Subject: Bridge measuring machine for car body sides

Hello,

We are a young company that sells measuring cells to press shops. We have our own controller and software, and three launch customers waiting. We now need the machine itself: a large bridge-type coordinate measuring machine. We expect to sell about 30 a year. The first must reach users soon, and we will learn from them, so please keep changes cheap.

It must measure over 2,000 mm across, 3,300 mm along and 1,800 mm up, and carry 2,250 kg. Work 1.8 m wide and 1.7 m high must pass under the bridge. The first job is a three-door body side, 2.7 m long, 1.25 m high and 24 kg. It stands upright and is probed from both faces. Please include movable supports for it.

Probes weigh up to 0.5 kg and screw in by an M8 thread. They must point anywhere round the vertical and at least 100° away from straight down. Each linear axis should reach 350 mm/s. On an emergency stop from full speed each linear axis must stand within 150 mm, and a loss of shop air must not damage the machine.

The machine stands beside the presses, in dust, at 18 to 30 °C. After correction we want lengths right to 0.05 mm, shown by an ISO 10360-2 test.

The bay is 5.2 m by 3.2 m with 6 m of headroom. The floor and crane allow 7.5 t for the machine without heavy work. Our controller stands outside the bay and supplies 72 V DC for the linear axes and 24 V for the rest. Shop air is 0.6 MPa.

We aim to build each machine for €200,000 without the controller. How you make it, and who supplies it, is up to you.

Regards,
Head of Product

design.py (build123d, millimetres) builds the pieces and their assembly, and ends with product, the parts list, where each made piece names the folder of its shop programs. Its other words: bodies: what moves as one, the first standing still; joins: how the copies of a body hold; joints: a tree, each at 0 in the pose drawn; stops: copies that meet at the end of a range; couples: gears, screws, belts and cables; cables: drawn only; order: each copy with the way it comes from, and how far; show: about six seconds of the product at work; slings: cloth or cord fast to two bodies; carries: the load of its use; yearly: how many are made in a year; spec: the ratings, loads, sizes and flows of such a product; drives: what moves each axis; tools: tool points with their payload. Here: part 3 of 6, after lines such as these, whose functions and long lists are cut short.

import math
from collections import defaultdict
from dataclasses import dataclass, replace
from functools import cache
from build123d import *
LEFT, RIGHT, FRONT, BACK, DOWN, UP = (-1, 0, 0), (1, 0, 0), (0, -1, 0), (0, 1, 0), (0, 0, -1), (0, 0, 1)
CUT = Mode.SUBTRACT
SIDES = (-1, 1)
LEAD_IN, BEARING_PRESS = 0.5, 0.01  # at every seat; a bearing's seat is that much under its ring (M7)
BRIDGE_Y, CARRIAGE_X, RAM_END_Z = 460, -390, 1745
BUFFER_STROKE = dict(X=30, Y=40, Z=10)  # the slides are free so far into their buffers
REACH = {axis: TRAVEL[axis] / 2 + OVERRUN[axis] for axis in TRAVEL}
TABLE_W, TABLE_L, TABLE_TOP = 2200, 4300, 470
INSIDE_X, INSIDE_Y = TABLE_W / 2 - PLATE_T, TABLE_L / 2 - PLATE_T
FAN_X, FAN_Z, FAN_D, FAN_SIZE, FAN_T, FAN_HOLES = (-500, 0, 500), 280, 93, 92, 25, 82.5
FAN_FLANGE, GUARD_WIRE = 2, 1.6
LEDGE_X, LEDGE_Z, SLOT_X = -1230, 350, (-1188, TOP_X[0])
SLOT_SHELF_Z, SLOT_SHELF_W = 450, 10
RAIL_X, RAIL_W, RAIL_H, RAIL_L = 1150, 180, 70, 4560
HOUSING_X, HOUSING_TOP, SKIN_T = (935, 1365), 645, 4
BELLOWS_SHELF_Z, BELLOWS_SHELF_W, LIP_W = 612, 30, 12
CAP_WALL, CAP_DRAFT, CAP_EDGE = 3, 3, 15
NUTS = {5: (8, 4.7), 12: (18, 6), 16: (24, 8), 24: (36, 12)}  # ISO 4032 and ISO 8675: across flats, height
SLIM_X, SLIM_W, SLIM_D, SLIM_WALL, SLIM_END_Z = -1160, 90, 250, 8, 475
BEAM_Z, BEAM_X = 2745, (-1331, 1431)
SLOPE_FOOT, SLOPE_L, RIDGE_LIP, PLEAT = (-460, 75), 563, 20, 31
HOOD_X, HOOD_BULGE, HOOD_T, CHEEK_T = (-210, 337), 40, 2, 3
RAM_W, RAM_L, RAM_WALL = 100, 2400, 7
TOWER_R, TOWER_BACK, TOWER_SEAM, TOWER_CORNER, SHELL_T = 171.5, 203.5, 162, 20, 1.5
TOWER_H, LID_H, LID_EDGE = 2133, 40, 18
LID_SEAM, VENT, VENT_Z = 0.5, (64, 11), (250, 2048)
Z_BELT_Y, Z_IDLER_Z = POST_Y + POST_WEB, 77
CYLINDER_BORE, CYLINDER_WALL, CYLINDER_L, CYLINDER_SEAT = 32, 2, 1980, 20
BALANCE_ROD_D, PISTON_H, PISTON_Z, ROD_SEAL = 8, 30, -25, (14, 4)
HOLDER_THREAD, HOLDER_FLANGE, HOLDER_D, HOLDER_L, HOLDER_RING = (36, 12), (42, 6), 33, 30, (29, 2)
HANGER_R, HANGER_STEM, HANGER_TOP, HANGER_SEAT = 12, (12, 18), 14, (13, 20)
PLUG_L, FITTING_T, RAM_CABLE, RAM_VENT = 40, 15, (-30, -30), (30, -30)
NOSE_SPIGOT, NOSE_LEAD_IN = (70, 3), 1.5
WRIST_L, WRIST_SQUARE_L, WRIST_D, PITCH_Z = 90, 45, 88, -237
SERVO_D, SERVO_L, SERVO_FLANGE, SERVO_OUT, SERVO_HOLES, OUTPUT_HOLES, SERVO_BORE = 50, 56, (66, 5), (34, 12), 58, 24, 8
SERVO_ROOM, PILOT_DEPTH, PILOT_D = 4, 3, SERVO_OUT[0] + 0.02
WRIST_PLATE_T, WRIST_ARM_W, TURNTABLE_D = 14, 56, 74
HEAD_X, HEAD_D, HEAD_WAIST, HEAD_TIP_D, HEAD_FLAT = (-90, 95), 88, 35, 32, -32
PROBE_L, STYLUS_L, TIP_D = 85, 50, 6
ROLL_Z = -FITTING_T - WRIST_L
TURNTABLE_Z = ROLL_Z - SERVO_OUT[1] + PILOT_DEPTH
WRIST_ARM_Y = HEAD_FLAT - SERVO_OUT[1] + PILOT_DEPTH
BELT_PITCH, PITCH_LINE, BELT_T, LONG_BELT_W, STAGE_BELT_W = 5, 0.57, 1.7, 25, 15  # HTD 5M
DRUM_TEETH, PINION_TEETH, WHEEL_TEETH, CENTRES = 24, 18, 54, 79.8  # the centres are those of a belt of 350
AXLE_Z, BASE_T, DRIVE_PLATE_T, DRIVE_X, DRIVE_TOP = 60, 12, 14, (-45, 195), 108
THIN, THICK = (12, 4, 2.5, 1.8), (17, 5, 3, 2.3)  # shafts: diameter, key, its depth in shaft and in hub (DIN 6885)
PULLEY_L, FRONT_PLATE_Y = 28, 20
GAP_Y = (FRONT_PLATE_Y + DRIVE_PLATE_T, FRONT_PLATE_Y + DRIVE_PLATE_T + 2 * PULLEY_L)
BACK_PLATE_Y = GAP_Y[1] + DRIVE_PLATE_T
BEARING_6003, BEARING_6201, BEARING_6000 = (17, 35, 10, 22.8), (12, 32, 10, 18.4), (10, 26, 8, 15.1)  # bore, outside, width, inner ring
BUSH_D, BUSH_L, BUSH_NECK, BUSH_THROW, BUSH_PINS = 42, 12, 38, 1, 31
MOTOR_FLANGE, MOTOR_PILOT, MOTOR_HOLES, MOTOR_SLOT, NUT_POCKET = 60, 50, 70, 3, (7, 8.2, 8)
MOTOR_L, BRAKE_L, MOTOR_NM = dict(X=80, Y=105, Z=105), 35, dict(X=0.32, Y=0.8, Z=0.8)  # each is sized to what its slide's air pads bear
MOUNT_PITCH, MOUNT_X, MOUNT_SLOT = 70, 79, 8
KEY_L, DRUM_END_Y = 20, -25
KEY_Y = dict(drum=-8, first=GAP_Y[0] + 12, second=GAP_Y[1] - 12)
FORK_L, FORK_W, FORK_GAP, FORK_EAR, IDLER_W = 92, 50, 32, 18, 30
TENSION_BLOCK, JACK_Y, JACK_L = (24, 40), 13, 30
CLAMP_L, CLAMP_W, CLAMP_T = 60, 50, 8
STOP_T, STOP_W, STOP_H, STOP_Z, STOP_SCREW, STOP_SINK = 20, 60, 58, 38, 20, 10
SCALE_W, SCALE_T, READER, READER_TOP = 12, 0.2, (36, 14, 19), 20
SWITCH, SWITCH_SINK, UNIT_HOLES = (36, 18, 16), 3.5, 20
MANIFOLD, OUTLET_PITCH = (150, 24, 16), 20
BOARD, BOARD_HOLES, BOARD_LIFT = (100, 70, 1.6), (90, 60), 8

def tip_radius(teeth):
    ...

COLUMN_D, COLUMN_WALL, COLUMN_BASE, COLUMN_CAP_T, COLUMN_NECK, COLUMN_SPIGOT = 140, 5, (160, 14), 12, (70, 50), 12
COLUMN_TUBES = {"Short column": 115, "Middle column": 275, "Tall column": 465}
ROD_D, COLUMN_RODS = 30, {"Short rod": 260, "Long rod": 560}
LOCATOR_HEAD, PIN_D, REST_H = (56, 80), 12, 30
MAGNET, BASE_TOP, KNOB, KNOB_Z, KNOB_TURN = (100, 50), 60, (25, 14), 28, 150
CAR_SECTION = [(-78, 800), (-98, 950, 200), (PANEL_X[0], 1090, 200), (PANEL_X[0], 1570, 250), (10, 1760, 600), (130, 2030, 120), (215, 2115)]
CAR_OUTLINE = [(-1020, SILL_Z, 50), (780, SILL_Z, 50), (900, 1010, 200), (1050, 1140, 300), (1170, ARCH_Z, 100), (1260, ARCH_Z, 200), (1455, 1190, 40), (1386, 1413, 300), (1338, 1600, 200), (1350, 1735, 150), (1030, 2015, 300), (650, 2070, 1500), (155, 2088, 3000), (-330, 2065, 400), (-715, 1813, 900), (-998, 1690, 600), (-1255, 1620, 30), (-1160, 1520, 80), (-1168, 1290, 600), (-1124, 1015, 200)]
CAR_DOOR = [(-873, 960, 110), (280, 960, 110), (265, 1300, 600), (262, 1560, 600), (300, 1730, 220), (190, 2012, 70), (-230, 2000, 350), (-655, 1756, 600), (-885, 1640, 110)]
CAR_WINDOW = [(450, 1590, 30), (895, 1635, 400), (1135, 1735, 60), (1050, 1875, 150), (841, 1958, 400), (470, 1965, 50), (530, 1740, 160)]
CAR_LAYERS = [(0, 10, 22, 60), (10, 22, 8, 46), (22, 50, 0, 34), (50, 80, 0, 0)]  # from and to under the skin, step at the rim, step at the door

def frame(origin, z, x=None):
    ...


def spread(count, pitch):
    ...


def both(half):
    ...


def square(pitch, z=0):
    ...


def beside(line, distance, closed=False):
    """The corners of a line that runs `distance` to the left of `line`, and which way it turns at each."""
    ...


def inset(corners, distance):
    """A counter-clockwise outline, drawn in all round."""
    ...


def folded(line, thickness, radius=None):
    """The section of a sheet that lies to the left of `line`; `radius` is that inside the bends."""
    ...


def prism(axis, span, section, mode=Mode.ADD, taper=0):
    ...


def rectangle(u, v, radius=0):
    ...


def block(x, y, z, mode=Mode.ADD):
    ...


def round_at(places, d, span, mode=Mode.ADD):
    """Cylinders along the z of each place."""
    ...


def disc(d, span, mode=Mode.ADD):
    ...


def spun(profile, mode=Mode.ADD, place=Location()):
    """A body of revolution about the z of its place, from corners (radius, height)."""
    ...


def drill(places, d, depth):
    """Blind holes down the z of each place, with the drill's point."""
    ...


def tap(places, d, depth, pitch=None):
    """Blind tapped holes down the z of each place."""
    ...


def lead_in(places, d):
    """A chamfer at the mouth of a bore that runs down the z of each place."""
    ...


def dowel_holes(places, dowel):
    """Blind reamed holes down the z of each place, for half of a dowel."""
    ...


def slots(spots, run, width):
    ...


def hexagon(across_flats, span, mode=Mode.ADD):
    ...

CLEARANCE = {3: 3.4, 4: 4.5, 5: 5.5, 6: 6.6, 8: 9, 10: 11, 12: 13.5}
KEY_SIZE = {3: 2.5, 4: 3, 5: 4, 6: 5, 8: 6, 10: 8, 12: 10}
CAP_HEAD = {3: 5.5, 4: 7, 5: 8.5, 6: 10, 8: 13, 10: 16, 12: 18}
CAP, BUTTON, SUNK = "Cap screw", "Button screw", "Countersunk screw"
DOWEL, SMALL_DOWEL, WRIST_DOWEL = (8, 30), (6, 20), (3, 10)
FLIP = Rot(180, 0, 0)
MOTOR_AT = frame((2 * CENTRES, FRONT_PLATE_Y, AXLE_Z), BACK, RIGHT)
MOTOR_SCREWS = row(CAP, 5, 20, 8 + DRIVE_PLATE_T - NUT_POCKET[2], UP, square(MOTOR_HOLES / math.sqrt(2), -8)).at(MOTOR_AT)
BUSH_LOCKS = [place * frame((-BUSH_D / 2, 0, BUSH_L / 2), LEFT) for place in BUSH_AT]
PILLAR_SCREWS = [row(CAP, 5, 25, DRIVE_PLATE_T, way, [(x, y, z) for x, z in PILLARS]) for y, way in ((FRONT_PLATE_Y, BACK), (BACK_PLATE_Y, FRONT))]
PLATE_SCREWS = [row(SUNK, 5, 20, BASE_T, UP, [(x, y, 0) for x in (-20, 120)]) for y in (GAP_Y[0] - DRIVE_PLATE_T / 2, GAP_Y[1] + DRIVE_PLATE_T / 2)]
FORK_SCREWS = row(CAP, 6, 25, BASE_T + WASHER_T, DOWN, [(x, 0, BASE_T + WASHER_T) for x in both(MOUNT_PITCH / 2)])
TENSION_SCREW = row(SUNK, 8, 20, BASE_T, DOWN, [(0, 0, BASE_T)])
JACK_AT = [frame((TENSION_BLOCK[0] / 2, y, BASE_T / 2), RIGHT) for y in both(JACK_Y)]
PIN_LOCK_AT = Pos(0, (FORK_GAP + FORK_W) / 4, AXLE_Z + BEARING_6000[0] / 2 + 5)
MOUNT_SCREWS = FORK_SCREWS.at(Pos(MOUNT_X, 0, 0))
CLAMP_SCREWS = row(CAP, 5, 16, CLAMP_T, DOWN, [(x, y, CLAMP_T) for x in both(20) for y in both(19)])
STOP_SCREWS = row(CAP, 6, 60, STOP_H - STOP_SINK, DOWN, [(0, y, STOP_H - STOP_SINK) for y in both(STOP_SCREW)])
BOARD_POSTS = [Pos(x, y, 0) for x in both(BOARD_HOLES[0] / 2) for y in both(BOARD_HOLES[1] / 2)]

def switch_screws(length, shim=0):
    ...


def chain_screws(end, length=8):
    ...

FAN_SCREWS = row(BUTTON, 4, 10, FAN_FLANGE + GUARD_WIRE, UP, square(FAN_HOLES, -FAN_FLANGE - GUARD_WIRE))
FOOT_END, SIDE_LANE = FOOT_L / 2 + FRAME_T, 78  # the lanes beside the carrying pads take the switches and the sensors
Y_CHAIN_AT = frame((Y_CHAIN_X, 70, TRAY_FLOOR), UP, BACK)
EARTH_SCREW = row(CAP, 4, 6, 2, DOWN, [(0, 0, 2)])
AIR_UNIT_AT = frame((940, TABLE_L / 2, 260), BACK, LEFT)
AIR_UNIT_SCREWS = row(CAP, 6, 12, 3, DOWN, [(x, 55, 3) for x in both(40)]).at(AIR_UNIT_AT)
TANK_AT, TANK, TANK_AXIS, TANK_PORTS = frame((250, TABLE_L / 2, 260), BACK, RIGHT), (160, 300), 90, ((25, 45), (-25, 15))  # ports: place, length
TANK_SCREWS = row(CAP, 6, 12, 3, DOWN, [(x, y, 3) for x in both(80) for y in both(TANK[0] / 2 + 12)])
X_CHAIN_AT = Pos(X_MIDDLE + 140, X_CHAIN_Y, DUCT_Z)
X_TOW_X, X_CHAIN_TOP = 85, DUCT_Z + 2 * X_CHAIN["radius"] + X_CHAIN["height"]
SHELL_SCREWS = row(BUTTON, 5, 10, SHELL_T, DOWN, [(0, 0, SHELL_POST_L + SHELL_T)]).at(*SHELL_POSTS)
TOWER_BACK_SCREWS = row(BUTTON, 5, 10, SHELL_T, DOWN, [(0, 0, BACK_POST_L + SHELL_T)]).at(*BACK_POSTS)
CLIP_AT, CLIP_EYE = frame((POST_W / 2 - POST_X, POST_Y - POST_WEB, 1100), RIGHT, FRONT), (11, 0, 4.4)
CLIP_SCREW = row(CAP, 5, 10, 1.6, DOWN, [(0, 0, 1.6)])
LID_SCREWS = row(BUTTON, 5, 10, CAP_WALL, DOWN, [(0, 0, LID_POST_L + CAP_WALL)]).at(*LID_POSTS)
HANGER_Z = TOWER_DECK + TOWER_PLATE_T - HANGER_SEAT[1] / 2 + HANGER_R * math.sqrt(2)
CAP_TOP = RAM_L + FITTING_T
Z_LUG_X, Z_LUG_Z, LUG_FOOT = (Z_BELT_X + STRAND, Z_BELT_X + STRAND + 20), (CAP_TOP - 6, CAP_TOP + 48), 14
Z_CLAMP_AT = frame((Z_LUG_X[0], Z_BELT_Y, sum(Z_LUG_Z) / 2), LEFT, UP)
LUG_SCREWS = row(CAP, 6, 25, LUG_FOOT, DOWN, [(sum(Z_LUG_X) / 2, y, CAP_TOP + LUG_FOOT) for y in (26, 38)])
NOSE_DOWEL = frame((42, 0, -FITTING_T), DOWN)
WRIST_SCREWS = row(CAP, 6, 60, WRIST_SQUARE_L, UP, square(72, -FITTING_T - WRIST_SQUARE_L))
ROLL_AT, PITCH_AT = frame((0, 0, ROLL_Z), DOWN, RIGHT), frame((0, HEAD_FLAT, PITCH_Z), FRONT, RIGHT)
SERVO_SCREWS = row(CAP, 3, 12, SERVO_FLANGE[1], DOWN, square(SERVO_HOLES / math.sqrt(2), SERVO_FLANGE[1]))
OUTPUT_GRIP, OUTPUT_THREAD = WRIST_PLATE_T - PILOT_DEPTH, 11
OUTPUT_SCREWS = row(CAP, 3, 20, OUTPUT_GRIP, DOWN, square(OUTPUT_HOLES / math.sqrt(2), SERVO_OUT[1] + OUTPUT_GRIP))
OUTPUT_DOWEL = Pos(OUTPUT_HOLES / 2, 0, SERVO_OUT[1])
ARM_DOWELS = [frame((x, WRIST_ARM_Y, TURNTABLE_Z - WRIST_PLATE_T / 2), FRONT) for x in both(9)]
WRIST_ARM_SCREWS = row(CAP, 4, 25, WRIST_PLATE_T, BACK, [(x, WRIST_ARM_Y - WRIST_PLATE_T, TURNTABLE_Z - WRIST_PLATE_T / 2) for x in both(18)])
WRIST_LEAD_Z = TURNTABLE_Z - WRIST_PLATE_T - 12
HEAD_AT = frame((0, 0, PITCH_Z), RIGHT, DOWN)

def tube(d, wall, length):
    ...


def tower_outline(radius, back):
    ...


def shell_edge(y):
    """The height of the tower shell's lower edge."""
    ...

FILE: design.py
def make_tower_shell():
    r, low, top = TOWER_R - SHELL_T, shell_edge(-TOWER_R - 10), TOWER_H - LID_H - LID_SEAM
    with BuildLine() as rim:
        Line((-r, TOWER_SEAM, low), (-r, 0, low))
        ThreePointArc((-r, 0, low), (0, -r, low), (r, 0, low))
        Line((r, 0, low), (r, TOWER_SEAM, low))
    with BuildPart() as slope:
        prism("x", both(TOWER_BACK), [(-TOWER_BACK, shell_edge(-TOWER_BACK)), (TOWER_BACK, shell_edge(-TOWER_BACK)), (TOWER_BACK, shell_edge(TOWER_BACK))])
    skin = [Face.extrude(edge, (0, 0, top - low)).cut(slope.part).face() for edge in rim.edges()]
    with BuildPart() as part:
        for face in skin:
            thicken(face if face.normal_at().dot(face.center() - Vector(0, 0, face.center().Z)) > 0 else -face, SHELL_T)
        SHELL_SCREWS.clear()
    return part.part


def make_tower_back():  # comes off alone, to reach belt, board and regulator
    with BuildPart() as part:
        line = [(TOWER_R, TOWER_SEAM), (TOWER_R, TOWER_BACK), (-TOWER_R, TOWER_BACK), (-TOWER_R, TOWER_SEAM)]
        prism("z", (shell_edge(TOWER_SEAM), TOWER_H - LID_H - LID_SEAM), folded(line, SHELL_T, TOWER_CORNER - SHELL_T))
        with BuildSketch() as vents:  # the Z motor's air rises through the tower
            with Locations(*[(x, z) for x in spread(15, 18) for z in VENT_Z]):
                SlotOverall(*VENT, rotation=90)
        prism("y", (TOWER_BACK - SHELL_T, TOWER_BACK), vents.sketch, CUT)
        TOWER_BACK_SCREWS.clear()
    return part.part


def tower_lid_body(wall):
    r = TOWER_R - wall
    with BuildSketch() as outline:
        add(tower_outline(r, TOWER_BACK - wall))
        fillet(outline.vertices().group_by(Axis.Y)[-1], TOWER_CORNER + 2 - wall)
    with BuildPart() as part:
        prism("z", (0, LID_H - wall), outline.sketch, taper=CAP_DRAFT)
        fillet(part.faces().sort_by(Axis.Z)[-1].edges(), LID_EDGE - wall)
    return part.part


def make_tower_lid():
    with BuildPart() as part:
        add(tower_lid_body(0))
        add(tower_lid_body(CAP_WALL), mode=CUT)
        LID_SCREWS.at(Pos(0, 0, LID_H - TOWER_H)).clear()
    return part.part


# ================================================================ Ram and its balance
def ram_plug(z, tip):
    half = RAM_W / 2 - RAM_WALL - 0.1
    with BuildPart() as plug:
        prism("z", z, rectangle(both(half), both(half), 8))
        chamfer(plug.edges().group_by(Axis.Z)[tip], LEAD_IN)
    return plug.part


def make_ram_nose():
    spigot = -FITTING_T - NOSE_SPIGOT[1]
    with BuildPart() as part:
        prism("z", (-FITTING_T, 0), rectangle(both(RAM_W / 2), both(RAM_W / 2), 3))
        chamfer(part.edges().group_by(Axis.Z)[0], NOSE_LEAD_IN)  # leads the ram in between its pads
        add(ram_plug((0, PLUG_L), -1))
        disc(NOSE_SPIGOT[0] - 0.02, (spigot, -FITTING_T))
        disc(60, (0, PLUG_L), CUT)
        disc(30, (spigot, 0), CUT)
        WRIST_SCREWS.tap()
        dowel_holes([NOSE_DOWEL], SMALL_DOWEL)
    return part.part


HOLDER_CORE = (HOLDER_THREAD[0] - 1.5, HOLDER_THREAD[1] + 6)


def make_ram_cap():
    half, top, floor = RAM_W / 2, CAP_TOP, RAM_L - CYLINDER_SEAT
    with BuildPart() as part:
        prism("z", (RAM_L, top), [(-half, -half, 3), (half, -half, 3), (half, 10, 11), (96, 10, 4), (96, 76, 4), (half + 10, 76, 4), (half - 16, half, 11), (-half, half, 3)])  # the ear meets the buffers
        add(ram_plug((RAM_L - PLUG_L, RAM_L), 0))
        disc(CYLINDER_BORE + 2 * CYLINDER_WALL + 0.1, (RAM_L - PLUG_L, floor), CUT)
        disc(HOLDER_D, (floor, top), CUT)  # the piston lifts out here
        disc(HOLDER_CORE[0], (top - HOLDER_CORE[1], top), CUT)
        disc(HOLDER_THREAD[0], (top - HOLDER_THREAD[1] - 2, top), CUT)  # M36 x 1.5
        lead_in([Pos(0, 0, top - HOLDER_CORE[1])], HOLDER_D)
        lead_in([frame((0, 0, RAM_L - PLUG_L), DOWN)], CYLINDER_BORE + 2 * CYLINDER_WALL + 0.1)
        round_at([(*RAM_CABLE, 0)], 14.5, (RAM_L - PLUG_L, top), CUT)
        round_at([(*RAM_CABLE, 0)], 16, (top - 11, top), CUT)  # M16 x 1.5
        round_at([(*RAM_VENT, 0)], 9, (RAM_L - PLUG_L, top), CUT)  # lets out what passes the piston
        LUG_SCREWS.tap()
    return part.part


HOLDER_R, HOLDER_RELIEF, HOLDER_PINS = HOLDER_D / 2 - 0.03, (33.6, 2.5), 30
RING_GROOVE_D, RING_GROOVE_Z = HOLDER_D - 1.6 * HOLDER_RING[1], (-26, -23.3)
SEAL_LIP, SEAL_Z = 11.5, (2 - HOLDER_L, 2.2 + ROD_SEAL[1] - HOLDER_L)
HOLDER_PROFILE = [(0, -HOLDER_L), (HOLDER_R - 0.6, -HOLDER_L), (HOLDER_R, 1 - HOLDER_L), (HOLDER_R, -HOLDER_THREAD[1]), (HOLDER_THREAD[0] / 2, 1.5 - HOLDER_THREAD[1]), (HOLDER_THREAD[0] / 2, 0), (HOLDER_FLANGE[0] / 2, 0), (HOLDER_FLANGE[0] / 2, HOLDER_FLANGE[1]), (0, HOLDER_FLANGE[1])]


def make_seal_holder():
    """M36 x 1.5. It unscrews from above with the rod seal, which snaps in behind a lip."""
    with BuildPart() as part:
        spun(HOLDER_PROFILE)
        spun(rectangle((HOLDER_RELIEF[0] / 2, HOLDER_FLANGE[0]), (-HOLDER_RELIEF[1], 0)), CUT)
        spun(rectangle((RING_GROOVE_D / 2, HOLDER_FLANGE[0]), RING_GROOVE_Z), CUT)
        disc(BALANCE_ROD_D + 0.6, (-HOLDER_L, HOLDER_FLANGE[1]), CUT)
        disc(SEAL_LIP, (-HOLDER_L, SEAL_Z[0]), CUT)
        disc(ROD_SEAL[0], SEAL_Z, CUT)
        lead_in([Pos(0, 0, -HOLDER_L) * FLIP], SEAL_LIP)
        drill([Pos(x, 0, HOLDER_FLANGE[1]) for x in both(HOLDER_PINS / 2)], 4, 4)  # for a pin spanner
    return part.part


def make_belt_lug():
    heel, back, foot = RAM_W / 2 + 4, Z_BELT_Y + CLAMP_W / 2, CAP_TOP + LUG_FOOT
    with BuildPart() as part:
        prism("x", Z_LUG_X, [(20, CAP_TOP), (heel, CAP_TOP, 4), (heel, Z_LUG_Z[0]), (back, Z_LUG_Z[0]), (back, Z_LUG_Z[1]), (heel - 6, Z_LUG_Z[1]), (heel - 6, foot, 4), (20, foot)])
        LUG_SCREWS.clear()
        CLAMP_SCREWS.at(Z_CLAMP_AT).tap()
    return part.part


def make_balance_cylinder():
    return tube(CYLINDER_BORE + 2 * CYLINDER_WALL, CYLINDER_WALL, CYLINDER_L)


ROD_SEAT, ROD_THREADS, ROD_PORT_Z, ROD_PORT_D = 10, (12, 30), 20, 3.5
BALANCE_ROD_Z = (PISTON_Z + PISTON_H - ROD_SEAT, HANGER_Z - HANGER_STEM[1] + ROD_SEAT)


def make_balance_rod():
    """A tube, M8 at both ends; the air leaves it just above the piston."""
    with BuildPart() as part:
        add(tube(BALANCE_ROD_D, 1.5, BALANCE_ROD_Z[1] - BALANCE_ROD_Z[0]))
        round_at([frame((0, 0, ROD_PORT_Z), RIGHT)], ROD_PORT_D, both(BALANCE_ROD_D), CUT)
    return part.part


PISTON_R = CYLINDER_BORE / 2 - 0.03
PISTON_PROFILE = [(0, 0), (PISTON_R - 1, 0), (PISTON_R, 1), (PISTON_R, PISTON_H - 1), (PISTON_R - 1, PISTON_H), (0, PISTON_H)]


def make_piston():  # seals by its narrow gap alone, so that it does not rub
    with BuildPart() as part:
        spun(PISTON_PROFILE)
        tap([Pos(0, 0, PISTON_H)], BALANCE_ROD_D, ROD_SEAT + 2)
    return part.part


def make_rod_hanger():  # its ball lets the rod swing into line
    with BuildPart() as part:
        Sphere(HANGER_R)
        disc(2 * HANGER_R, (0, HANGER_TOP))
        disc(HANGER_STEM[0], (-HANGER_STEM[1], 0))
        disc(6.8, (-HANGER_STEM[1], HANGER_TOP), CUT)
        disc(BALANCE_ROD_D, (-HANGER_STEM[1], ROD_SEAT + 2 - HANGER_STEM[1]), CUT)  # M8
        tap([Pos(0, 0, HANGER_TOP)], 10, 9, 1)  # M10 x 1
    return part.part


# ================================================================ Wrist
def make_wrist_housing():
    with BuildPart() as part:
        prism("z", (-FITTING_T - WRIST_SQUARE_L, -FITTING_T), rectangle(both(RAM_W / 2), both(RAM_W / 2), 10))
        disc(WRIST_D, (ROLL_Z, -FITTING_T - WRIST_SQUARE_L))
        disc(SERVO_D + 0.1, (ROLL_Z, ROLL_Z + WRIST_L - WRIST_SQUARE_L), CUT)
        disc(NOSE_SPIGOT[0], (-FITTING_T - WRIST_SQUARE_L, -FITTING_T), CUT)
        lead_in([Pos(0, 0, -FITTING_T)], NOSE_SPIGOT[0])
        dowel_holes([NOSE_DOWEL * FLIP], SMALL_DOWEL)
        lead_in([ROLL_AT], SERVO_D + 0.1)
        WRIST_SCREWS.clear()
        SERVO_SCREWS.at(ROLL_AT).tap()
    return part.part


def output_seat(servo):
    """The pilot, the dowel's hole and the screws' holes for a servo's output."""
    mouth = SERVO_OUT[1] - PILOT_DEPTH
    round_at([servo], PILOT_D, (mouth, SERVO_OUT[1]), CUT)
    lead_in([servo * Pos(0, 0, mouth) * FLIP], PILOT_D)
    round_at([servo * OUTPUT_DOWEL], WRIST_DOWEL[0], (0, OUTPUT_GRIP), CUT)
    OUTPUT_SCREWS.at(servo).clear()

def make_wrist_turntable():
    z = (TURNTABLE_Z - WRIST_PLATE_T, TURNTABLE_Z)
    with BuildPart() as part:
        disc(TURNTABLE_D, z)
        prism("z", z, [(-WRIST_ARM_W / 2, WRIST_ARM_Y), (WRIST_ARM_W / 2, WRIST_ARM_Y), (TURNTABLE_D / 2, 0), (-TURNTABLE_D / 2, 0)])
        disc(12, z, CUT)
        output_seat(ROLL_AT)
        WRIST_ARM_SCREWS.tap()
        dowel_holes(ARM_DOWELS, WRIST_DOWEL)
    return part.part


def make_wrist_arm():
    y = (WRIST_ARM_Y - WRIST_PLATE_T, WRIST_ARM_Y)
    with BuildPart() as part:
        block(both(WRIST_ARM_W / 2), y, (PITCH_Z, TURNTABLE_Z))
        round_at([frame((0, 0, PITCH_Z), BACK)], WRIST_ARM_W, y)
        round_at([frame((0, 0, z), BACK) for z in (PITCH_Z, WRIST_LEAD_Z)], 12, y, CUT)
        WRIST_ARM_SCREWS.clear()
        dowel_holes([p * FLIP for p in ARM_DOWELS], WRIST_DOWEL)
        output_seat(PITCH_AT)
    return part.part


HEAD_PROFILE = [(0, HEAD_X[0]), (HEAD_TIP_D / 2 + 6, HEAD_X[0], 10), (HEAD_D / 2, -HEAD_WAIST - 6, 30), (HEAD_D / 2, HEAD_WAIST + 6, 24), (HEAD_TIP_D / 2, HEAD_X[1], 3), (0, HEAD_X[1])]


def make_wrist_head():
    """Drawn along z, the probe's way."""
    servo = HEAD_AT.inverse() * PITCH_AT
    with BuildPart() as part:
        spun(HEAD_PROFILE)
        block(both(HEAD_D), (-HEAD_D, HEAD_FLAT), HEAD_X, CUT)
        round_at([servo], SERVO_D + 0.1, (-SERVO_L - SERVO_ROOM, 0), CUT)
        round_at([Pos(0, 0, SERVO_D / 2 + 2) * servo], 14, (HEAD_FLAT - 7, 0), CUT)  # way for the probe's lead
        lead_in([servo], SERVO_D + 0.1)
        SERVO_SCREWS.at(servo).tap()
        disc(6.8, (SERVO_D / 2 - 2, HEAD_X[1]), CUT)
        disc(8, (HEAD_X[1] - 10, HEAD_X[1]), CUT)  # M8 probe mount
    return part.part


# ================================================================ Belt drives
SEAT_6003, SEAT_6201, SEAT_6000 = (bearing[1] - BEARING_PRESS for bearing in (BEARING_6003, BEARING_6201, BEARING_6000))
PLATE_BORES = [((0, AXLE_Z), SEAT_6003, BEARING_6003[2], 29), ((CENTRES, AXLE_Z + BUSH_THROW), BUSH_D + 0.03, BUSH_L, BUSH_NECK + 0.5)]  # place, seat, its depth, hole behind it
LAYSHAFT_HOLE = 24


def drive_plate(k, y):
    prism("y", y, [(DRIVE_X[0], BASE_T), (DRIVE_X[1], BASE_T), (DRIVE_X[1], DRIVE_TOP, 6), (DRIVE_X[0], DRIVE_TOP, 6)])
    for (x, z), seat, depth, hole in PLATE_BORES:
        mouth = frame((x, GAP_Y[k], z), (BACK, FRONT)[k])
        round_at([mouth], hole, (-DRIVE_PLATE_T, 0), CUT)
        round_at([mouth], seat, (-depth, 0), CUT)
        lead_in([mouth], seat)
    round_at([BUSH_LOCKS[k]], 5, (-1, DRIVE_TOP), CUT)  # M5
    PILLAR_SCREWS[k].clear()
    PLATE_SCREWS[k].tap()


@cache
def make_motor_plate():  # the motor slides in its slots to tension the first stage's belt
    y, spots = (FRONT_PLATE_Y, GAP_Y[0]), [(p.position.X, p.position.Z) for p in MOTOR_SCREWS.places]
    with BuildPart() as part:
        drive_plate(0, y)
        prism("y", y, slots([(2 * CENTRES, AXLE_Z)], MOTOR_SLOT, MOTOR_PILOT + 0.1), CUT)
        prism("y", y, slots(spots, MOTOR_SLOT, CLEARANCE[MOTOR_SCREWS.d]), CUT)
        prism("y", (GAP_Y[0] - NUT_POCKET[2], GAP_Y[0]), slots(spots, *NUT_POCKET[:2]), CUT)
    return part.part


@cache
def make_bearing_plate():
    with BuildPart() as part:
        drive_plate(1, (GAP_Y[1], BACK_PLATE_Y))
    return part.part


BUSH_PROFILE = [(0, 0), (BUSH_D / 2, 0), (BUSH_D / 2, BUSH_L - LEAD_IN), (BUSH_D / 2 - LEAD_IN, BUSH_L), (BUSH_NECK / 2, BUSH_L), (BUSH_NECK / 2, DRIVE_PLATE_T), (0, DRIVE_PLATE_T)]


@cache
def make_eccentric_bush():  # one forked pin spanner turns both of a layshaft's bushes, to tension the second stage's belt
    seat = Pos(BUSH_THROW, 0, 0)
    with BuildPart() as part:
        spun(BUSH_PROFILE)
        round_at([seat], SEAT_6201, (0, BEARING_6201[2]), CUT)
        round_at([seat], LAYSHAFT_HOLE, (0, DRIVE_PLATE_T), CUT)
        lead_in([seat * FLIP], SEAT_6201)
        drill([Pos(0, y, DRIVE_PLATE_T) for y in both(BUSH_PINS / 2)], 3, 2.5)
    return part.part


@cache
def make_drive_base():
    tongue = (MOUNT_X - 49, MOUNT_X + 49)
    with BuildPart() as part:
        prism("z", (0, BASE_T), [(DRIVE_X[0], FRONT_PLATE_Y - 2, 3), (tongue[0], FRONT_PLATE_Y - 2, 7), (tongue[0], -18, 6), (tongue[1], -18, 6), (tongue[1], FRONT_PLATE_Y - 2, 7), (DRIVE_X[1], FRONT_PLATE_Y - 2, 3), (DRIVE_X[1], BACK_PLATE_Y + 2, 3), (DRIVE_X[0], BACK_PLATE_Y + 2, 3)])
        MOUNT_SCREWS.clear()
        for screws in PLATE_SCREWS:
            screws.clear()
    return part.part


@cache
def make_drive_pillar():
    length = GAP_Y[1] - GAP_Y[0]
    with BuildPart() as part:
        disc(10, (0, length))
        tap([Pos(0, 0, length), Rot(180, 0, 0)], 5, 13)
    return part.part


def keyway(shaft, z, mode=CUT):
    """A key, or its bed, along z on the +x side of a shaft."""
    d, width, depth, _ = shaft
    with BuildSketch() as slot:
        with Locations((0, z)):
            SlotOverall(KEY_L, width, rotation=90)
    prism("x", (d / 2 - depth, d / 2 - depth + width), slot.sketch, mode)


LAYSHAFT_R, DRUM_SHAFT_R = (shaft[0] / 2 + 0.004 for shaft in (THIN, THICK))
SHAFT_END, COLLAR_R, COLLAR_Y = GAP_Y[1] + BEARING_6201[2], 11, (GAP_Y[0], GAP_Y[0] + PULLEY_L)
DRUM_SHAFT_PROFILE = [(0, DRUM_END_Y), (DRUM_SHAFT_R - 0.6, DRUM_END_Y), (DRUM_SHAFT_R, DRUM_END_Y + 0.6), (DRUM_SHAFT_R, COLLAR_Y[0]), (COLLAR_R, COLLAR_Y[0]), (COLLAR_R, COLLAR_Y[1]), (DRUM_SHAFT_R, COLLAR_Y[1]), (DRUM_SHAFT_R, SHAFT_END - 0.6), (DRUM_SHAFT_R - 0.6, SHAFT_END), (0, SHAFT_END)]
LAYSHAFT_PROFILE = [(0, GAP_Y[0] - 10), (LAYSHAFT_R - 0.6, GAP_Y[0] - 10), (LAYSHAFT_R, GAP_Y[0] - 9.4), (LAYSHAFT_R, SHAFT_END - 0.6), (LAYSHAFT_R - 0.6, SHAFT_END), (0, SHAFT_END)]


@cache
def make_drum_shaft():  # the long belt bends it with 66 MPa
    with BuildPart() as part:
        spun(DRUM_SHAFT_PROFILE)
        keyway(THICK, KEY_Y["drum"])
        keyway(THICK, KEY_Y["second"])
    return part.part


@cache
def make_layshaft():
    with BuildPart() as part:
        spun(LAYSHAFT_PROFILE)
        keyway(THIN, KEY_Y["first"])
        keyway(THIN, KEY_Y["second"])
    return part.part


@cache
def make_idler_fork():  # slides in its slots to tension the long belt
    with BuildPart() as part:
        prism("z", (0, BASE_T), rectangle(both(FORK_L / 2), both(FORK_W / 2), 4))
        prism("y", both(FORK_W / 2), rectangle(both(FORK_EAR), (BASE_T, AXLE_Z + 12)))
        block(both(FORK_EAR), both(FORK_GAP / 2), (BASE_T, 2 * AXLE_Z), CUT)
        round_at([frame((0, 0, AXLE_Z), BACK)], BEARING_6000[0], both(FORK_W), CUT)
        round_at([PIN_LOCK_AT], 4, (AXLE_Z - PIN_LOCK_AT.position.Z, FORK_EAR), CUT)  # M4
        prism("z", (0, BASE_T), slots([(x, 0) for x in both(MOUNT_PITCH / 2)], MOUNT_SLOT, CLEARANCE[FORK_SCREWS.d]), CUT)
    return part.part


@cache
def make_tension_block():  # its two screws push the fork out to 550 N a strand, and keep it there
    with BuildPart() as part:
        block(both(TENSION_BLOCK[0] / 2), both(TENSION_BLOCK[1] / 2), (0, BASE_T))
        round_at(JACK_AT, 5, (-TENSION_BLOCK[0], 0), CUT)  # M5
        TENSION_SCREW.clear()
    return part.part


def idler_profile():
    r, half, seat, w = tip_radius(DRUM_TEETH), IDLER_W / 2, SEAT_6000 / 2, BEARING_6000[2]
    side = [(11, half - w), (seat, half - w), (seat, half - LEAD_IN), (seat + LEAD_IN, half), (22, half), (22, half - 2), (r, half - 2)]
    return side + [(x, -z) for x, z in side[::-1]]


@cache
def make_idler():
    with BuildPart() as part:
        spun(idler_profile())
    return part.part


@cache
def make_stop_block():
    with BuildPart() as part:
        block(both(STOP_T / 2), both(STOP_W / 2), (0, STOP_H))
        STOP_SCREWS.clear()
        STOP_SCREWS.counterbore(STOP_SINK)
        round_at([frame((0, 0, STOP_Z), RIGHT)], 6, both(STOP_T), CUT)  # M6
    return part.part


@cache
def make_interface_board():
    with BuildPart() as part:
        prism("z", (0, BOARD[2]), rectangle(both(BOARD[0] / 2), both(BOARD[1] / 2)))
        round_at(BOARD_POSTS, 3.2, (0, BOARD[2]), CUT)
    return part.part


# ================================================================ Fixture columns
SPIGOT_R = COLUMN_D / 2 - COLUMN_WALL - 0.1
KNOCK_OUT_D = 22  # to press the magnet out
COLUMN_BASE_PROFILE = [(KNOCK_OUT_D / 2, MAGNET[1]), (MAGNET[0] / 2 + 0.05, MAGNET[1]), (MAGNET[0] / 2 + 0.05, 0), (COLUMN_BASE[0] / 2, 0), (COLUMN_BASE[0] / 2, COLUMN_BASE[1] - 3), (COLUMN_BASE[0] / 2 - 3, COLUMN_BASE[1]), (SPIGOT_R, COLUMN_BASE[1]), (SPIGOT_R, BASE_TOP - 1), (SPIGOT_R - 1, BASE_TOP), (KNOCK_OUT_D / 2, BASE_TOP)]
KNOB_AT = frame((0, -MAGNET[0] / 2, KNOB_Z), FRONT)
NECK_TOP = COLUMN_CAP_T + COLUMN_NECK[1]
COLUMN_CAP_PROFILE = [(ROD_D / 2 + 0.04, -COLUMN_SPIGOT), (SPIGOT_R - 1, -COLUMN_SPIGOT), (SPIGOT_R, 1 - COLUMN_SPIGOT), (SPIGOT_R, 0), (COLUMN_D / 2, 0), (COLUMN_D / 2, COLUMN_CAP_T, 4), (COLUMN_NECK[0] / 2, COLUMN_CAP_T, 6), (COLUMN_NECK[0] / 2, NECK_TOP, 5), (ROD_D / 2 + 0.04, NECK_TOP)]
LEVER_AT = frame((ROD_D / 2, 0, NECK_TOP - 22), RIGHT, UP)
HEAD_SEAT = 30
LOCATOR_PROFILE = [(0, 0), (ROD_D / 2 + 0.05, 0), (ROD_D / 2 + 0.05, -HEAD_SEAT), (LOCATOR_HEAD[0] / 2 - 6, -HEAD_SEAT), (LOCATOR_HEAD[0] / 2, 10 - HEAD_SEAT), (LOCATOR_HEAD[0] / 2, LOCATOR_HEAD[1] - HEAD_SEAT, 8), (0, LOCATOR_HEAD[1] - HEAD_SEAT)]
PIN_Z = 25


@cache
def make_column_base():
    with BuildPart() as part:
        spun(COLUMN_BASE_PROFILE)
        lead_in([FLIP], MAGNET[0] + 0.1)
        round_at([KNOB_AT], CLEARANCE[6], (-1, COLUMN_D), CUT)
    return part.part


def column(name):
    with BuildPart() as part:
        add(tube(COLUMN_D, COLUMN_WALL, COLUMN_TUBES[name]))
        round_at([Pos(0, 0, -COLUMN_BASE[1]) * KNOB_AT], CLEARANCE[6], (0, COLUMN_D), CUT)
    return part.part


@cache
def make_short_column():
    return column("Short column")


def make_middle_column():
    return column("Middle column")


@cache
def make_tall_column():
    return column("Tall column")


@cache
def make_column_cap():
    with BuildPart() as part:
        spun(COLUMN_CAP_PROFILE)
        lead_in([Pos(0, 0, NECK_TOP)], ROD_D + 0.08)
        round_at([LEVER_AT], 8, (-2, COLUMN_NECK[0] / 2), CUT)
    return part.part


def column_rod(length):
    with BuildPart() as part:
        disc(ROD_D, (-length, 0))
    return part.part


@cache
def make_short_rod():
    with BuildPart() as part:
        add(column_rod(COLUMN_RODS["Short rod"]))
        tap([Location()], 8, 14)
    return part.part


@cache
def make_long_rod():
    return column_rod(COLUMN_RODS["Long rod"])


@cache
def make_locator_head():
    with BuildPart() as part:
        spun(LOCATOR_PROFILE)
        lead_in([frame((0, 0, -HEAD_SEAT), DOWN)], ROD_D + 0.1)
        drill([Rot(180, 0, 0)], KNOCK_OUT_D, 0.5)
        round_at([frame((0, 0, PIN_Z), RIGHT)], PIN_D + 0.1, both(LOCATOR_HEAD[0]), CUT)
        disc(6, (PIN_Z, LOCATOR_HEAD[1]), CUT)
    return part.part


# ================================================================ Standard parts
BUTTON_HEAD = {4: (7.6, 2.2, 2.5), 5: (9.5, 2.75, 3), 6: (10.5, 3.3, 4)}  # across, high, key
SUNK_KEY = {5: 3, 8: 5}


@cache
def make_screw(kind, d, length):
    with BuildPart() as part:
        if kind == CAP:
            disc(CAP_HEAD[d], (0, d))
            hexagon(KEY_SIZE[d], (0.45 * d, d), CUT)
        elif kind == BUTTON:
            wide, high, key = BUTTON_HEAD[d]
            spun([(0, 0), (wide / 2, 0), (wide / 2, 0.15 * high), (0.4 * wide, 0.7 * high), (0.26 * wide, high), (0, high)])
            hexagon(key, (0.35 * high, high), CUT)
        else:
            spun([(0, -1.12 * d), (1.12 * d, 0), (0, 0)])
        disc(d, (-length, 0))
        if kind == SUNK:
            hexagon(SUNK_KEY[d], (-0.4 * d, 0), CUT)
    return part.part


@cache
def make_set_screw(d, length):
    with BuildPart() as part:
        disc(d, (-length, 0))
        hexagon(d / 2, (-0.4 * d, 0), CUT)
    return part.part


@cache
def make_nut(d):
    across_flats, height = NUTS[d]
    with BuildPart() as part:
        hexagon(across_flats, (0, height))
        disc(d, (0, height), CUT)
    return part.part


def make_lock_nut():
    with BuildPart() as part:
        hexagon(13, (0, 6.8))
        disc(12, (6.8, 9.2))
        disc(BALANCE_ROD_D, (0, 9.2), CUT)
    return part.part


@cache
def make_dowel(d, length):
    with BuildPart() as part:
        disc(d, (0, length))
        chamfer(part.edges().filter_by(GeomType.CIRCLE), d / 16)
    return part.part


@cache
def make_ring(bore, outside, height):
    return tube(outside, (outside - bore) / 2, height)


def make_inner_ring(bearing):
    return make_ring(bearing[0], bearing[3], bearing[2])


def make_outer_ring(bearing):
    return make_ring(bearing[3] + 0.1, bearing[1], bearing[2])


@cache
def make_o_ring(inside, outside, cord):
    """Midway between the two diameters that squeeze it."""
    with BuildPart() as part:
        Torus((inside + outside) / 4, cord / 2)
    return part.part


@cache
def make_key(shaft):
    with BuildPart() as part:
        keyway(shaft, 0, Mode.ADD)
    return part.part


STUD_L = {3: 4, 5: 8}


def standoff_depth(d, length):
    return min(2 * d, length - 1.5)


@cache
def make_standoff(d, length):
    with BuildPart() as part:
        hexagon({3: 5.5, 5: 10}[d], (0, length))
        disc(d, (-STUD_L[d], 0))
        disc(d, (length - standoff_depth(d, length), length), CUT)
    return part.part


@cache
def make_gland():
    with BuildPart() as part:
        spun([(4, -8), (8, -8), (8, 0), (10.65, 0), (10.65, 25, 4), (4, 25)])
    return part.part


def make_grommet(hole, wall):
    with BuildPart() as part:
        spun([(hole / 2 - 2.5, -wall), (hole / 2 + 0.15, -wall), (hole / 2 + 0.15, 0), (hole / 2 + 2.5, 0), (hole / 2 + 2.5, 2, 1), (hole / 2 - 2.5, 2)])
    return part.part


def make_cable_clip():
    eye = frame(CLIP_EYE, BACK)
    with BuildPart() as part:
        block((-6, CLIP_EYE[0]), both(6.3), (0, CLIP_SCREW.grip))
        round_at([eye], 8.6, both(6.3))
        round_at([eye], 6, both(6.3), CUT)
        CLIP_SCREW.clear()
    return part.part


BARREL_END = (20, 0, 3)


@cache
def make_ring_terminal():
    with BuildPart() as part:
        disc(9, (0, EARTH_SCREW.grip))
        block((0, 10), both(2), (0.8, EARTH_SCREW.grip))
        round_at([frame(BARREL_END, RIGHT)], 5.6, (-11, 0))
        round_at([frame(BARREL_END, RIGHT)], 3.6, (-9, 0), CUT)
        EARTH_SCREW.clear()
    return part.part


# ================================================================ Bought drive parts
PULLEY_BOSS, PULLEY_HUB, HUB_WALL, GROOVE_R = 2, 8, 5, 1.6
STAGE_HUB, DRUM_HUB = (PULLEY_L - PULLEY_HUB, PULLEY_L - 0.2), (DRUM_END_Y, -IDLER_W / 2)


def set_screw_at(shaft, z):
    return frame((0, shaft[0] / 2 + HUB_WALL, z), BACK)


def hub_middle(hub):
    return round(sum(hub) / 2)


def pulley(teeth, shaft, toothed, boss, hub, flange):
    """Along z, with its keyway toward x."""
    r, (d, key, _, depth) = tip_radius(teeth), shaft
    with BuildSketch() as section:
        Circle(r)
        with PolarLocations(r - 0.55, teeth):
            Circle(GROOVE_R, mode=CUT)
    with BuildPart() as part:
        prism("z", toothed, section.sketch)
        disc(d + 5.5, boss)
        disc(d + 2 * HUB_WALL, hub)
        if flange:
            round_at([(0, 0, toothed[0]), (0, 0, toothed[1] - flange)], 2 * r + 7, (0, flange))
        disc(d + 0.02, both(2 * PULLEY_L), CUT)
        block((0, d / 2 + depth), both(key / 2), both(2 * PULLEY_L), CUT)
        round_at([set_screw_at(shaft, hub_middle(hub))], 4, (-d / 2 - HUB_WALL, 0), CUT)
    return part.part


def stage_pulley(teeth, shaft, flange):
    return pulley(teeth, shaft, (PULLEY_BOSS, PULLEY_L - PULLEY_HUB), (0, PULLEY_BOSS), STAGE_HUB, flange)


@cache
def make_pinion_pulley():
    return stage_pulley(PINION_TEETH, THIN, 1)


@cache
def make_wheel_pulley():
    return stage_pulley(WHEEL_TEETH, THIN, 0)


@cache
def make_drum_wheel():
    return stage_pulley(WHEEL_TEETH, THICK, 0)


@cache
def make_drum():
    return pulley(DRUM_TEETH, THICK, both(IDLER_W / 2), (IDLER_W / 2, GAP_Y[0] - BEARING_6003[2]), DRUM_HUB, 2)


@cache
def make_belt(near_teeth, far_teeth, centres, width):
    """Round a pulley at the origin and one along x. Its teeth are left off."""
    with BuildPart() as part:
        for back, mode in ((BELT_T, Mode.ADD), (0, CUT)):
            near, far = tip_radius(near_teeth) + back, tip_radius(far_teeth) + back
            sin = (near - far) / centres
            cos = math.sqrt(1 - sin * sin)
            with BuildSketch(Plane.XY.offset(-width / 2)):
                with BuildLine():
                    first = ThreePointArc((near * sin, near * cos), (-near, 0), (near * sin, -near * cos))
                    second = ThreePointArc((centres + far * sin, -far * cos), (centres + far, 0), (centres + far * sin, far * cos))
                    Line(first @ 1, second @ 0)
                    Line(second @ 1, first @ 0)
                make_face()
            extrude(amount=width, dir=UP, mode=mode)
    return part.part


@cache
def make_belt_clamp():
    with BuildPart() as part:
        block(both(CLAMP_L / 2), both(CLAMP_W / 2), (0, CLAMP_T))
        block(both(CLAMP_L), both(LONG_BELT_W / 2 + 0.5), (0, BELT_T), CUT)
        CLAMP_SCREWS.clear()
    return part.part


MOTOR_SHAFT_L = GAP_Y[0] + PULLEY_L - FRONT_PLATE_Y


def motor_length(axis):
    return MOTOR_L[axis] + BRAKE_L


def motor_plugs(axis):
    """Where the power lead and the encoder lead leave, along the motor's -x."""
    return [(-MOTOR_FLANGE / 2 - 10, 0, z - motor_length(axis)) for z in (45, 15)]


def make_motor(axis):
    length = motor_length(axis)
    with BuildPart() as part:
        prism("z", (-8, 0), rectangle(both(MOTOR_FLANGE / 2), both(MOTOR_FLANGE / 2), 4))
        disc(MOTOR_PILOT, (0, 3))
        spun([(0, -length), (26, -length, 3), (26, 30 - length), (MOTOR_FLANGE / 2 - 0.5, 30 - length), (MOTOR_FLANGE / 2 - 0.5, -8), (0, -8)])
        round_at([frame(spot, LEFT) for spot in motor_plugs(axis)], 14, (-16, 0))
        disc(36.6, (35 - MOTOR_L[axis], -10), CUT)
        disc(THIN[0] + 0.1, (-10, 3), CUT)
        MOTOR_SCREWS.seen_from(MOTOR_AT).clear()
    return part.part


def make_rotor(axis):
    with BuildPart() as part:
        disc(36, (35.1 - MOTOR_L[axis], -10.1))
        disc(THIN[0], (-10.1, MOTOR_SHAFT_L))
        keyway(THIN, KEY_Y["first"] - FRONT_PLATE_Y)
    return part.part


# ================================================================ Bought air and electric parts
FITTING_L, HOSE_FITTING_L, OUTLETS = 15, 20, spread(6, OUTLET_PITCH)
SENSOR, READER_THREAD = (30, 16, 6), 11


@cache
def make_air_fitting():
    with BuildPart() as part:
        spun([(1.2, -4), (2.5, -4), (2.5, 0), (4, 0), (4, FITTING_L - 3), (3, FITTING_L - 3), (3, FITTING_L - 1), (4, FITTING_L - 1), (4, FITTING_L), (2, FITTING_L), (2, 3), (1.2, 3)])
    return part.part


def make_hose_fitting():
    with BuildPart() as part:
        spun([(3, -7), (5, -7), (5, 0), (7, 0), (7, HOSE_FITTING_L - 3), (5.5, HOSE_FITTING_L - 3), (5.5, HOSE_FITTING_L - 1), (7, HOSE_FITTING_L - 1), (7, HOSE_FITTING_L), (4, HOSE_FITTING_L), (4, 3), (3, 3)])
    return part.part


@cache
def make_manifold():
    length, width, height = MANIFOLD
    with BuildPart() as part:
        block(both(length / 2), both(width / 2), (0, height))
        round_at([frame((0, 0, 11), RIGHT)], 8, both(length), CUT)
        round_at([frame((x, 0, 11), BACK) for x in OUTLETS], 4, both(width), CUT)
        round_at([(x, 0, 0) for x in both(60)], 4, (0, 6.5), CUT)
    return part.part


@cache
def make_read_head():
    with BuildPart() as part:
        prism("z", (READER_TOP - READER[2], READER_TOP), rectangle(both(READER[0] / 2), both(READER[1] / 2), 2))
        round_at([(x, 0, READER_TOP) for x in both(UNIT_HOLES / 2)], 3, (-READER_THREAD, 0), CUT)
    return part.part


def make_scale(axis):
    with BuildPart() as part:
        block(both(REACH[axis] + BUFFER_STROKE[axis] + 20), both(SCALE_W / 2), (0, SCALE_T))
    return part.part


@cache
def make_buffer(d, length):
    with BuildPart() as part:
        spun([(0, -18), (3, -18), (3, 0), (d / 2, 0), (d / 2, length, 3), (0, length)])
    return part.part


@cache
def make_limit_switch():  # it senses through its top, and the slide passes over it
    with BuildPart() as part:
        prism("z", (0, SWITCH[2]), rectangle(both(SWITCH[0] / 2), both(SWITCH[1] / 2), 2))
        switch_screws(0).clear()
        switch_screws(0).counterbore(SWITCH_SINK)
    return part.part


@cache
def make_temperature_sensor():
    with BuildPart() as part:
        prism("z", (0, SENSOR[2]), rectangle(both(SENSOR[0] / 2), both(SENSOR[1] / 2), 2))
    return part.part


@cache
def make_fan():  # it goes into its hole from outside
    back = FAN_T - FAN_FLANGE
    with BuildSketch() as flange:
        Circle(FAN_SIZE / 2 + 2)
        for turn in both(45):
            SlotCenterToCenter(FAN_HOLES * math.sqrt(2), 9, rotation=turn)
    with BuildPart() as part:
        prism("z", (-FAN_FLANGE, 0), flange.sketch)
        disc(FAN_SIZE, (0, back))
        disc(FAN_SIZE - 4, (-FAN_FLANGE, back), CUT)
        disc(34, (0, back))
        with Locations((0, 0, back - 1.5)):
            Box(FAN_SIZE - 2, 4, 3)
            Box(4, FAN_SIZE - 2, 3)
        with Locations(*[Rot(0, 0, k * 360 / 7) * Pos(28, 0, 9) * Rot(35, 0, 0) for k in range(7)]):
            Box(27, 20, 1.2)
        FAN_SCREWS.clear()
    return part.part


@cache
def make_fan_guard():
    with BuildSketch() as wires:
        for r in (46, 37, 28, 19):
            Circle(r + GUARD_WIRE / 2)
            Circle(r - GUARD_WIRE / 2, mode=CUT)
        Circle(11)
        for turn in both(45):
            Rectangle(FAN_HOLES * math.sqrt(2), 2 * GUARD_WIRE, rotation=turn)
        with Locations(*square(FAN_HOLES)):
            Circle(4.2)
            Circle(2.25, mode=CUT)
    with BuildPart() as part:
        prism("z", (-FAN_FLANGE - GUARD_WIRE, -FAN_FLANGE), wires.sketch)
    return part.part


@cache
def make_levelling_mount():
    with BuildPart() as part:
        spun([(0, 0), (80, 0), (80, 22, 5), (30, 34), (12, 34), (12, 110), (0, 110)])
        hexagon(27, (34, 46))
    return part.part


def make_socket(flange, barrel, holes):
    with BuildPart() as part:
        prism("z", (0, 3), rectangle(both(flange / 2), both(flange / 2), 3))
        disc(barrel, (-18, 22))
        disc(barrel - 4.6, (8, 22), CUT)
        block(both(1.5), (barrel / 2 - 3.8, barrel / 2 - 1.8), (8, 22))  # key
        round_at(square(holes), CLEARANCE[3], (0, 3), CUT)
    return part.part


def make_sensor_socket():
    with BuildPart() as part:
        disc(16, (-10, 0))
        hexagon(19, (0, 4))
        disc(15, (4, 14))
        disc(12, (5, 14), CUT)
    return part.part


def make_air_tank():
    """It keeps the pads flying for 2.5 s after the supply fails. The longer port holds the non-return valve."""
    (d, length), axis = TANK, frame((0, 0, TANK_AXIS), RIGHT)
    shell = lambda wall: [(0, wall - length / 2), (d / 2 - wall, wall - length / 2, 30 - wall), (d / 2 - wall, length / 2 - wall, 30 - wall), (0, length / 2 - wall)]
    with BuildPart() as part:
        for x in both(80):
            block((x - 15, x + 15), both(d / 2 + 24), (0, 3))
            block((x - 1.5, x + 1.5), both(50), (0, 40))
        spun(shell(0), place=axis)
        spun(shell(2), CUT, axis)
        for y, reach in TANK_PORTS:
            port = frame((length / 2, y, TANK_AXIS), RIGHT)
            round_at([port], 20, (0, reach))
            round_at([port], 8, (-2, reach), CUT)
        TANK_SCREWS.clear()
    return part.part


def make_air_unit():
    """Shut-off valve, two filters, regulator with gauge, and pressure switch."""
    with BuildPart() as part:
        prism("z", (0, 3), rectangle(both(55), (-20, 66), 5))
        prism("z", (3, 53), rectangle(both(75), both(25), 4))
        for x, d, length in ((45, 40, 105), (0, 40, 105), (-45, 32, 45)):
            spun([(0, 0), (d / 2, 0), (d / 2, length, 8), (0, length)], place=frame((x, -25, 28), FRONT))
        round_at([(-45, 0, 53)], 40, (0, 18))
        round_at([frame((0, 25, 30), BACK)], 28, (0, 36))
        for s in SIDES:
            round_at([frame((s * 75, 0, 28), (s, 0, 0))], 13.2 if s > 0 else 8, (-12, 0), CUT)  # G1/4 in, 8 mm hose out
        AIR_UNIT_SCREWS.seen_from(AIR_UNIT_AT).clear()
    return part.part


def make_balance_regulator():
    with BuildPart() as part:
        prism("z", (0, 45), rectangle(both(20), both(20), 4))
        spun([(0, 45), (15, 45), (15, 78, 4), (0, 78)])
        round_at([(0, y, 0) for y in both(12)], 5, (0, 12), CUT)
    return part.part


def chain_runs(reach, travel):
    """The lower run's length, when the towed end stands `reach` ahead of the fixed one."""
    return (travel / 2 + 160 - reach) / 2


def make_cable_chain(size, reach, travel):
    """The fixed end is at the origin and the loop toward -x."""
    half, height, radius = size["width"] / 2, size["height"], size["radius"]
    back, middle, pitch = -chain_runs(reach, travel), radius + height / 2, 45
    with BuildSketch() as side:
        with BuildLine():
            for r in (radius - height / 2, radius + height / 2):
                Line((0, middle - r), (back, middle - r))
                ThreePointArc((back, middle - r), (back - r, middle), (back, middle + r))
                Line((back, middle + r), (reach, middle + r))
            Line((0, 0), (0, height))
            Line((reach, 2 * radius), (reach, 2 * radius + height))
        make_face()
    links = [Pos(-8 - k * pitch, 0, height / 2) for k in range(int(-back / pitch) + 1)]
    links += [Pos(back, 0, middle) * Rot(0, turn, 0) * Pos(0, 0, -radius) for turn in (45, 90, 135)]
    links += [Pos(reach - 8 - k * pitch, 0, middle + radius) for k in range(int((reach - back) / pitch) + 1)]
    with BuildPart() as part:
        for s in SIDES:
            prism("y", sorted((s * half, s * (half - 4))), side.sketch)
        with Locations(*[link * Pos(0, 0, z) for link in links for z in both(height / 2 - 2.5)]):
            Box(10, 2 * half - 4, 3)
        block((-5, 30), both(half), (0, 4))
        chain_screws(Location()).clear()
    return part.part


Y_CHAIN_REACH = BRIDGE_Y + 32 - Y_CHAIN_AT.position.Y
X_CHAIN_REACH = CARRIAGE_X + X_TOW_X + 28 - X_CHAIN_AT.position.X


# ================================================================ Bellows
def make_bellows(length, width, depth, folds):
    """Pleats along x, between two flat ends."""
    cloth = 0.5
    ridges = [(cloth + (length - 2 * cloth) * k / (2 * folds), (depth - cloth) * (k % 2)) for k in range(2 * folds + 1)]
    with BuildPart() as part:
        prism("y", both(width / 2), [(0, depth), (0, 0), *ridges, (length, 0), (length, depth), (length - cloth, depth), *[(x, z + cloth) for x, z in ridges[::-1]], (cloth, depth)])
    return part.part


Y_BELLOWS = dict(width=HOUSING_X[1] - HOUSING_X[0] - 2 * LIP_W - 4, depth=HOUSING_TOP - SKIN_T - BELLOWS_SHELF_Z, folds=72)
SLOT_BELLOWS = dict(width=SLOT_X[1] - SLOT_X[0] - 2, depth=TABLE_TOP - 1 - SLOT_SHELF_Z, folds=110)
X_BELLOWS = dict(width=SLOPE_L - 2, depth=PLEAT, folds=40)
Y_BELLOWS_L = [RAIL_L / 2 - FOOT_END - s * BRIDGE_Y for s in SIDES]
SLOT_BELLOWS_L = [INSIDE_Y - SLIM_D / 2 - s * BRIDGE_Y for s in SIDES]
X_BELLOWS_L = [abs(end - CARRIAGE_X - hood) for end, hood in zip(BEAM_X, HOOD_X)]


# ================================================================ Ram, wrist servos and probe
def make_ram():
    with BuildPart() as part:
        prism("z", (0, RAM_L), rectangle(both(RAM_W / 2), both(RAM_W / 2), 3))
        prism("z", (0, RAM_L), rectangle(both(RAM_W / 2 - RAM_WALL), both(RAM_W / 2 - RAM_WALL), 7), CUT)
    return part.part


@cache
def make_servo_case():
    with BuildPart() as part:
        disc(SERVO_D, (-SERVO_L, 0))
        disc(SERVO_FLANGE[0], (0, SERVO_FLANGE[1]))
        disc(SERVO_OUT[0] + 0.1, (-5, SERVO_FLANGE[1]), CUT)
        disc(SERVO_BORE, (-SERVO_L, 0), CUT)
        SERVO_SCREWS.clear()
    return part.part


@cache
def make_servo_output():
    with BuildPart() as part:
        disc(SERVO_OUT[0], (-4.95, SERVO_OUT[1]))
        disc(SERVO_BORE, (-5, SERVO_OUT[1]), CUT)
        round_at(square(OUTPUT_HOLES / math.sqrt(2), SERVO_OUT[1]), 3, (-OUTPUT_THREAD, 0), CUT)
        dowel_holes([OUTPUT_DOWEL], WRIST_DOWEL)
    return part.part


def make_probe():
    with BuildPart() as part:
        spun([(0, -7), (4, -7), (4, 0), (6.5, 0), (6.5, 46), (6, 46.5), (6.6, 47), (6.6, PROBE_L - 5), (3.5, PROBE_L), (1.5, PROBE_L), (1.5, PROBE_L - 6), (0, PROBE_L - 6)])
    return part.part


def make_stylus():
    with BuildPart() as part:
        spun([(0, -4), (1.5, -4), (1.5, 0), (2.5, 0), (2.5, 6), (1.5, 9), (1.5, STYLUS_L), (0, STYLUS_L)])
        with Locations((0, 0, STYLUS_L)):
            Sphere(TIP_D / 2)
    return part.part


# ================================================================ Bought fixture parts, and the work
@cache
def make_disc_magnet():  # half a turn of its knob switches it on or off
    with BuildPart() as part:
        disc(MAGNET[0], (0, MAGNET[1]))
        round_at([KNOB_AT], 6, (-10, 0), CUT)
    return part.part


@cache
def make_magnet_knob():
    neck = (COLUMN_D - MAGNET[0]) / 2 + 1
    with BuildPart() as part:
        spun([(0, -8), (3, -8), (3, neck), (KNOB[0] / 2, neck), (KNOB[0] / 2, neck + KNOB[1], 3), (0, neck + KNOB[1])])
    return part.part


@cache
def make_clamp_lever():
    with BuildPart() as part:
        spun([(0, 0), (4, 0), (4, 25), (9, 25), (9, 52, 3), (0, 52)])
        spun([(0, 0), (5, 0), (6.5, 85, 4), (0, 85)], place=Pos(0, 0, 43) * Rot(0, 70, 0))
    return part.part


@cache
def make_magnetic_rest():
    with BuildPart() as part:
        spun([(0, -11), (4, -11), (4, 0), (10, 0), (10, REST_H - 12), (ROD_D / 2, REST_H - 8), (ROD_D / 2, REST_H), (0, REST_H)])
    return part.part


@cache
def make_locator_pin(length):
    with BuildPart() as part:
        spun([(0, 0), (10, 0), (10, 8), (PIN_D / 2, 12), (PIN_D / 2, length), (0, length)])
    return part.part


def make_car_body_side():
    skin = lambda under: [(u, v, c[2] + turn * under) if len(c) > 2 else (u, v) for c, (u, v, turn) in zip(CAR_SECTION, beside(CAR_SECTION, -under))]
    with BuildPart() as part:
        for outside, inside, rim, door in CAR_LAYERS:
            with BuildPart():
                prism("y", both(TABLE_L / 2), skin(outside) + skin(inside)[::-1])
                prism("x", both(TABLE_W / 2), inset(CAR_OUTLINE, rim), Mode.INTERSECT)
                prism("x", both(TABLE_W / 2), inset(CAR_DOOR, -door * 0.7), CUT)
                prism("x", both(TABLE_W / 2), inset(CAR_WINDOW, -door * 0.4), CUT)
    return part.part


# ================================================================ Assembly
PLACES, BODIES, SCREWS, LONG_BELTS = defaultdict(list), defaultdict(list), {}, {}
JOINS, JOINTS, COUPLES, DRIVES, STOPS, SLINGS = [], [], [], [], [], []


def listed(vector):
    return [round(v, 4) + 0 for v in vector]


def moved(way, distance):
    return Vector(way) * distance


def join(how, first, *others):
    JOINS.extend([first, other, how] for other in others)
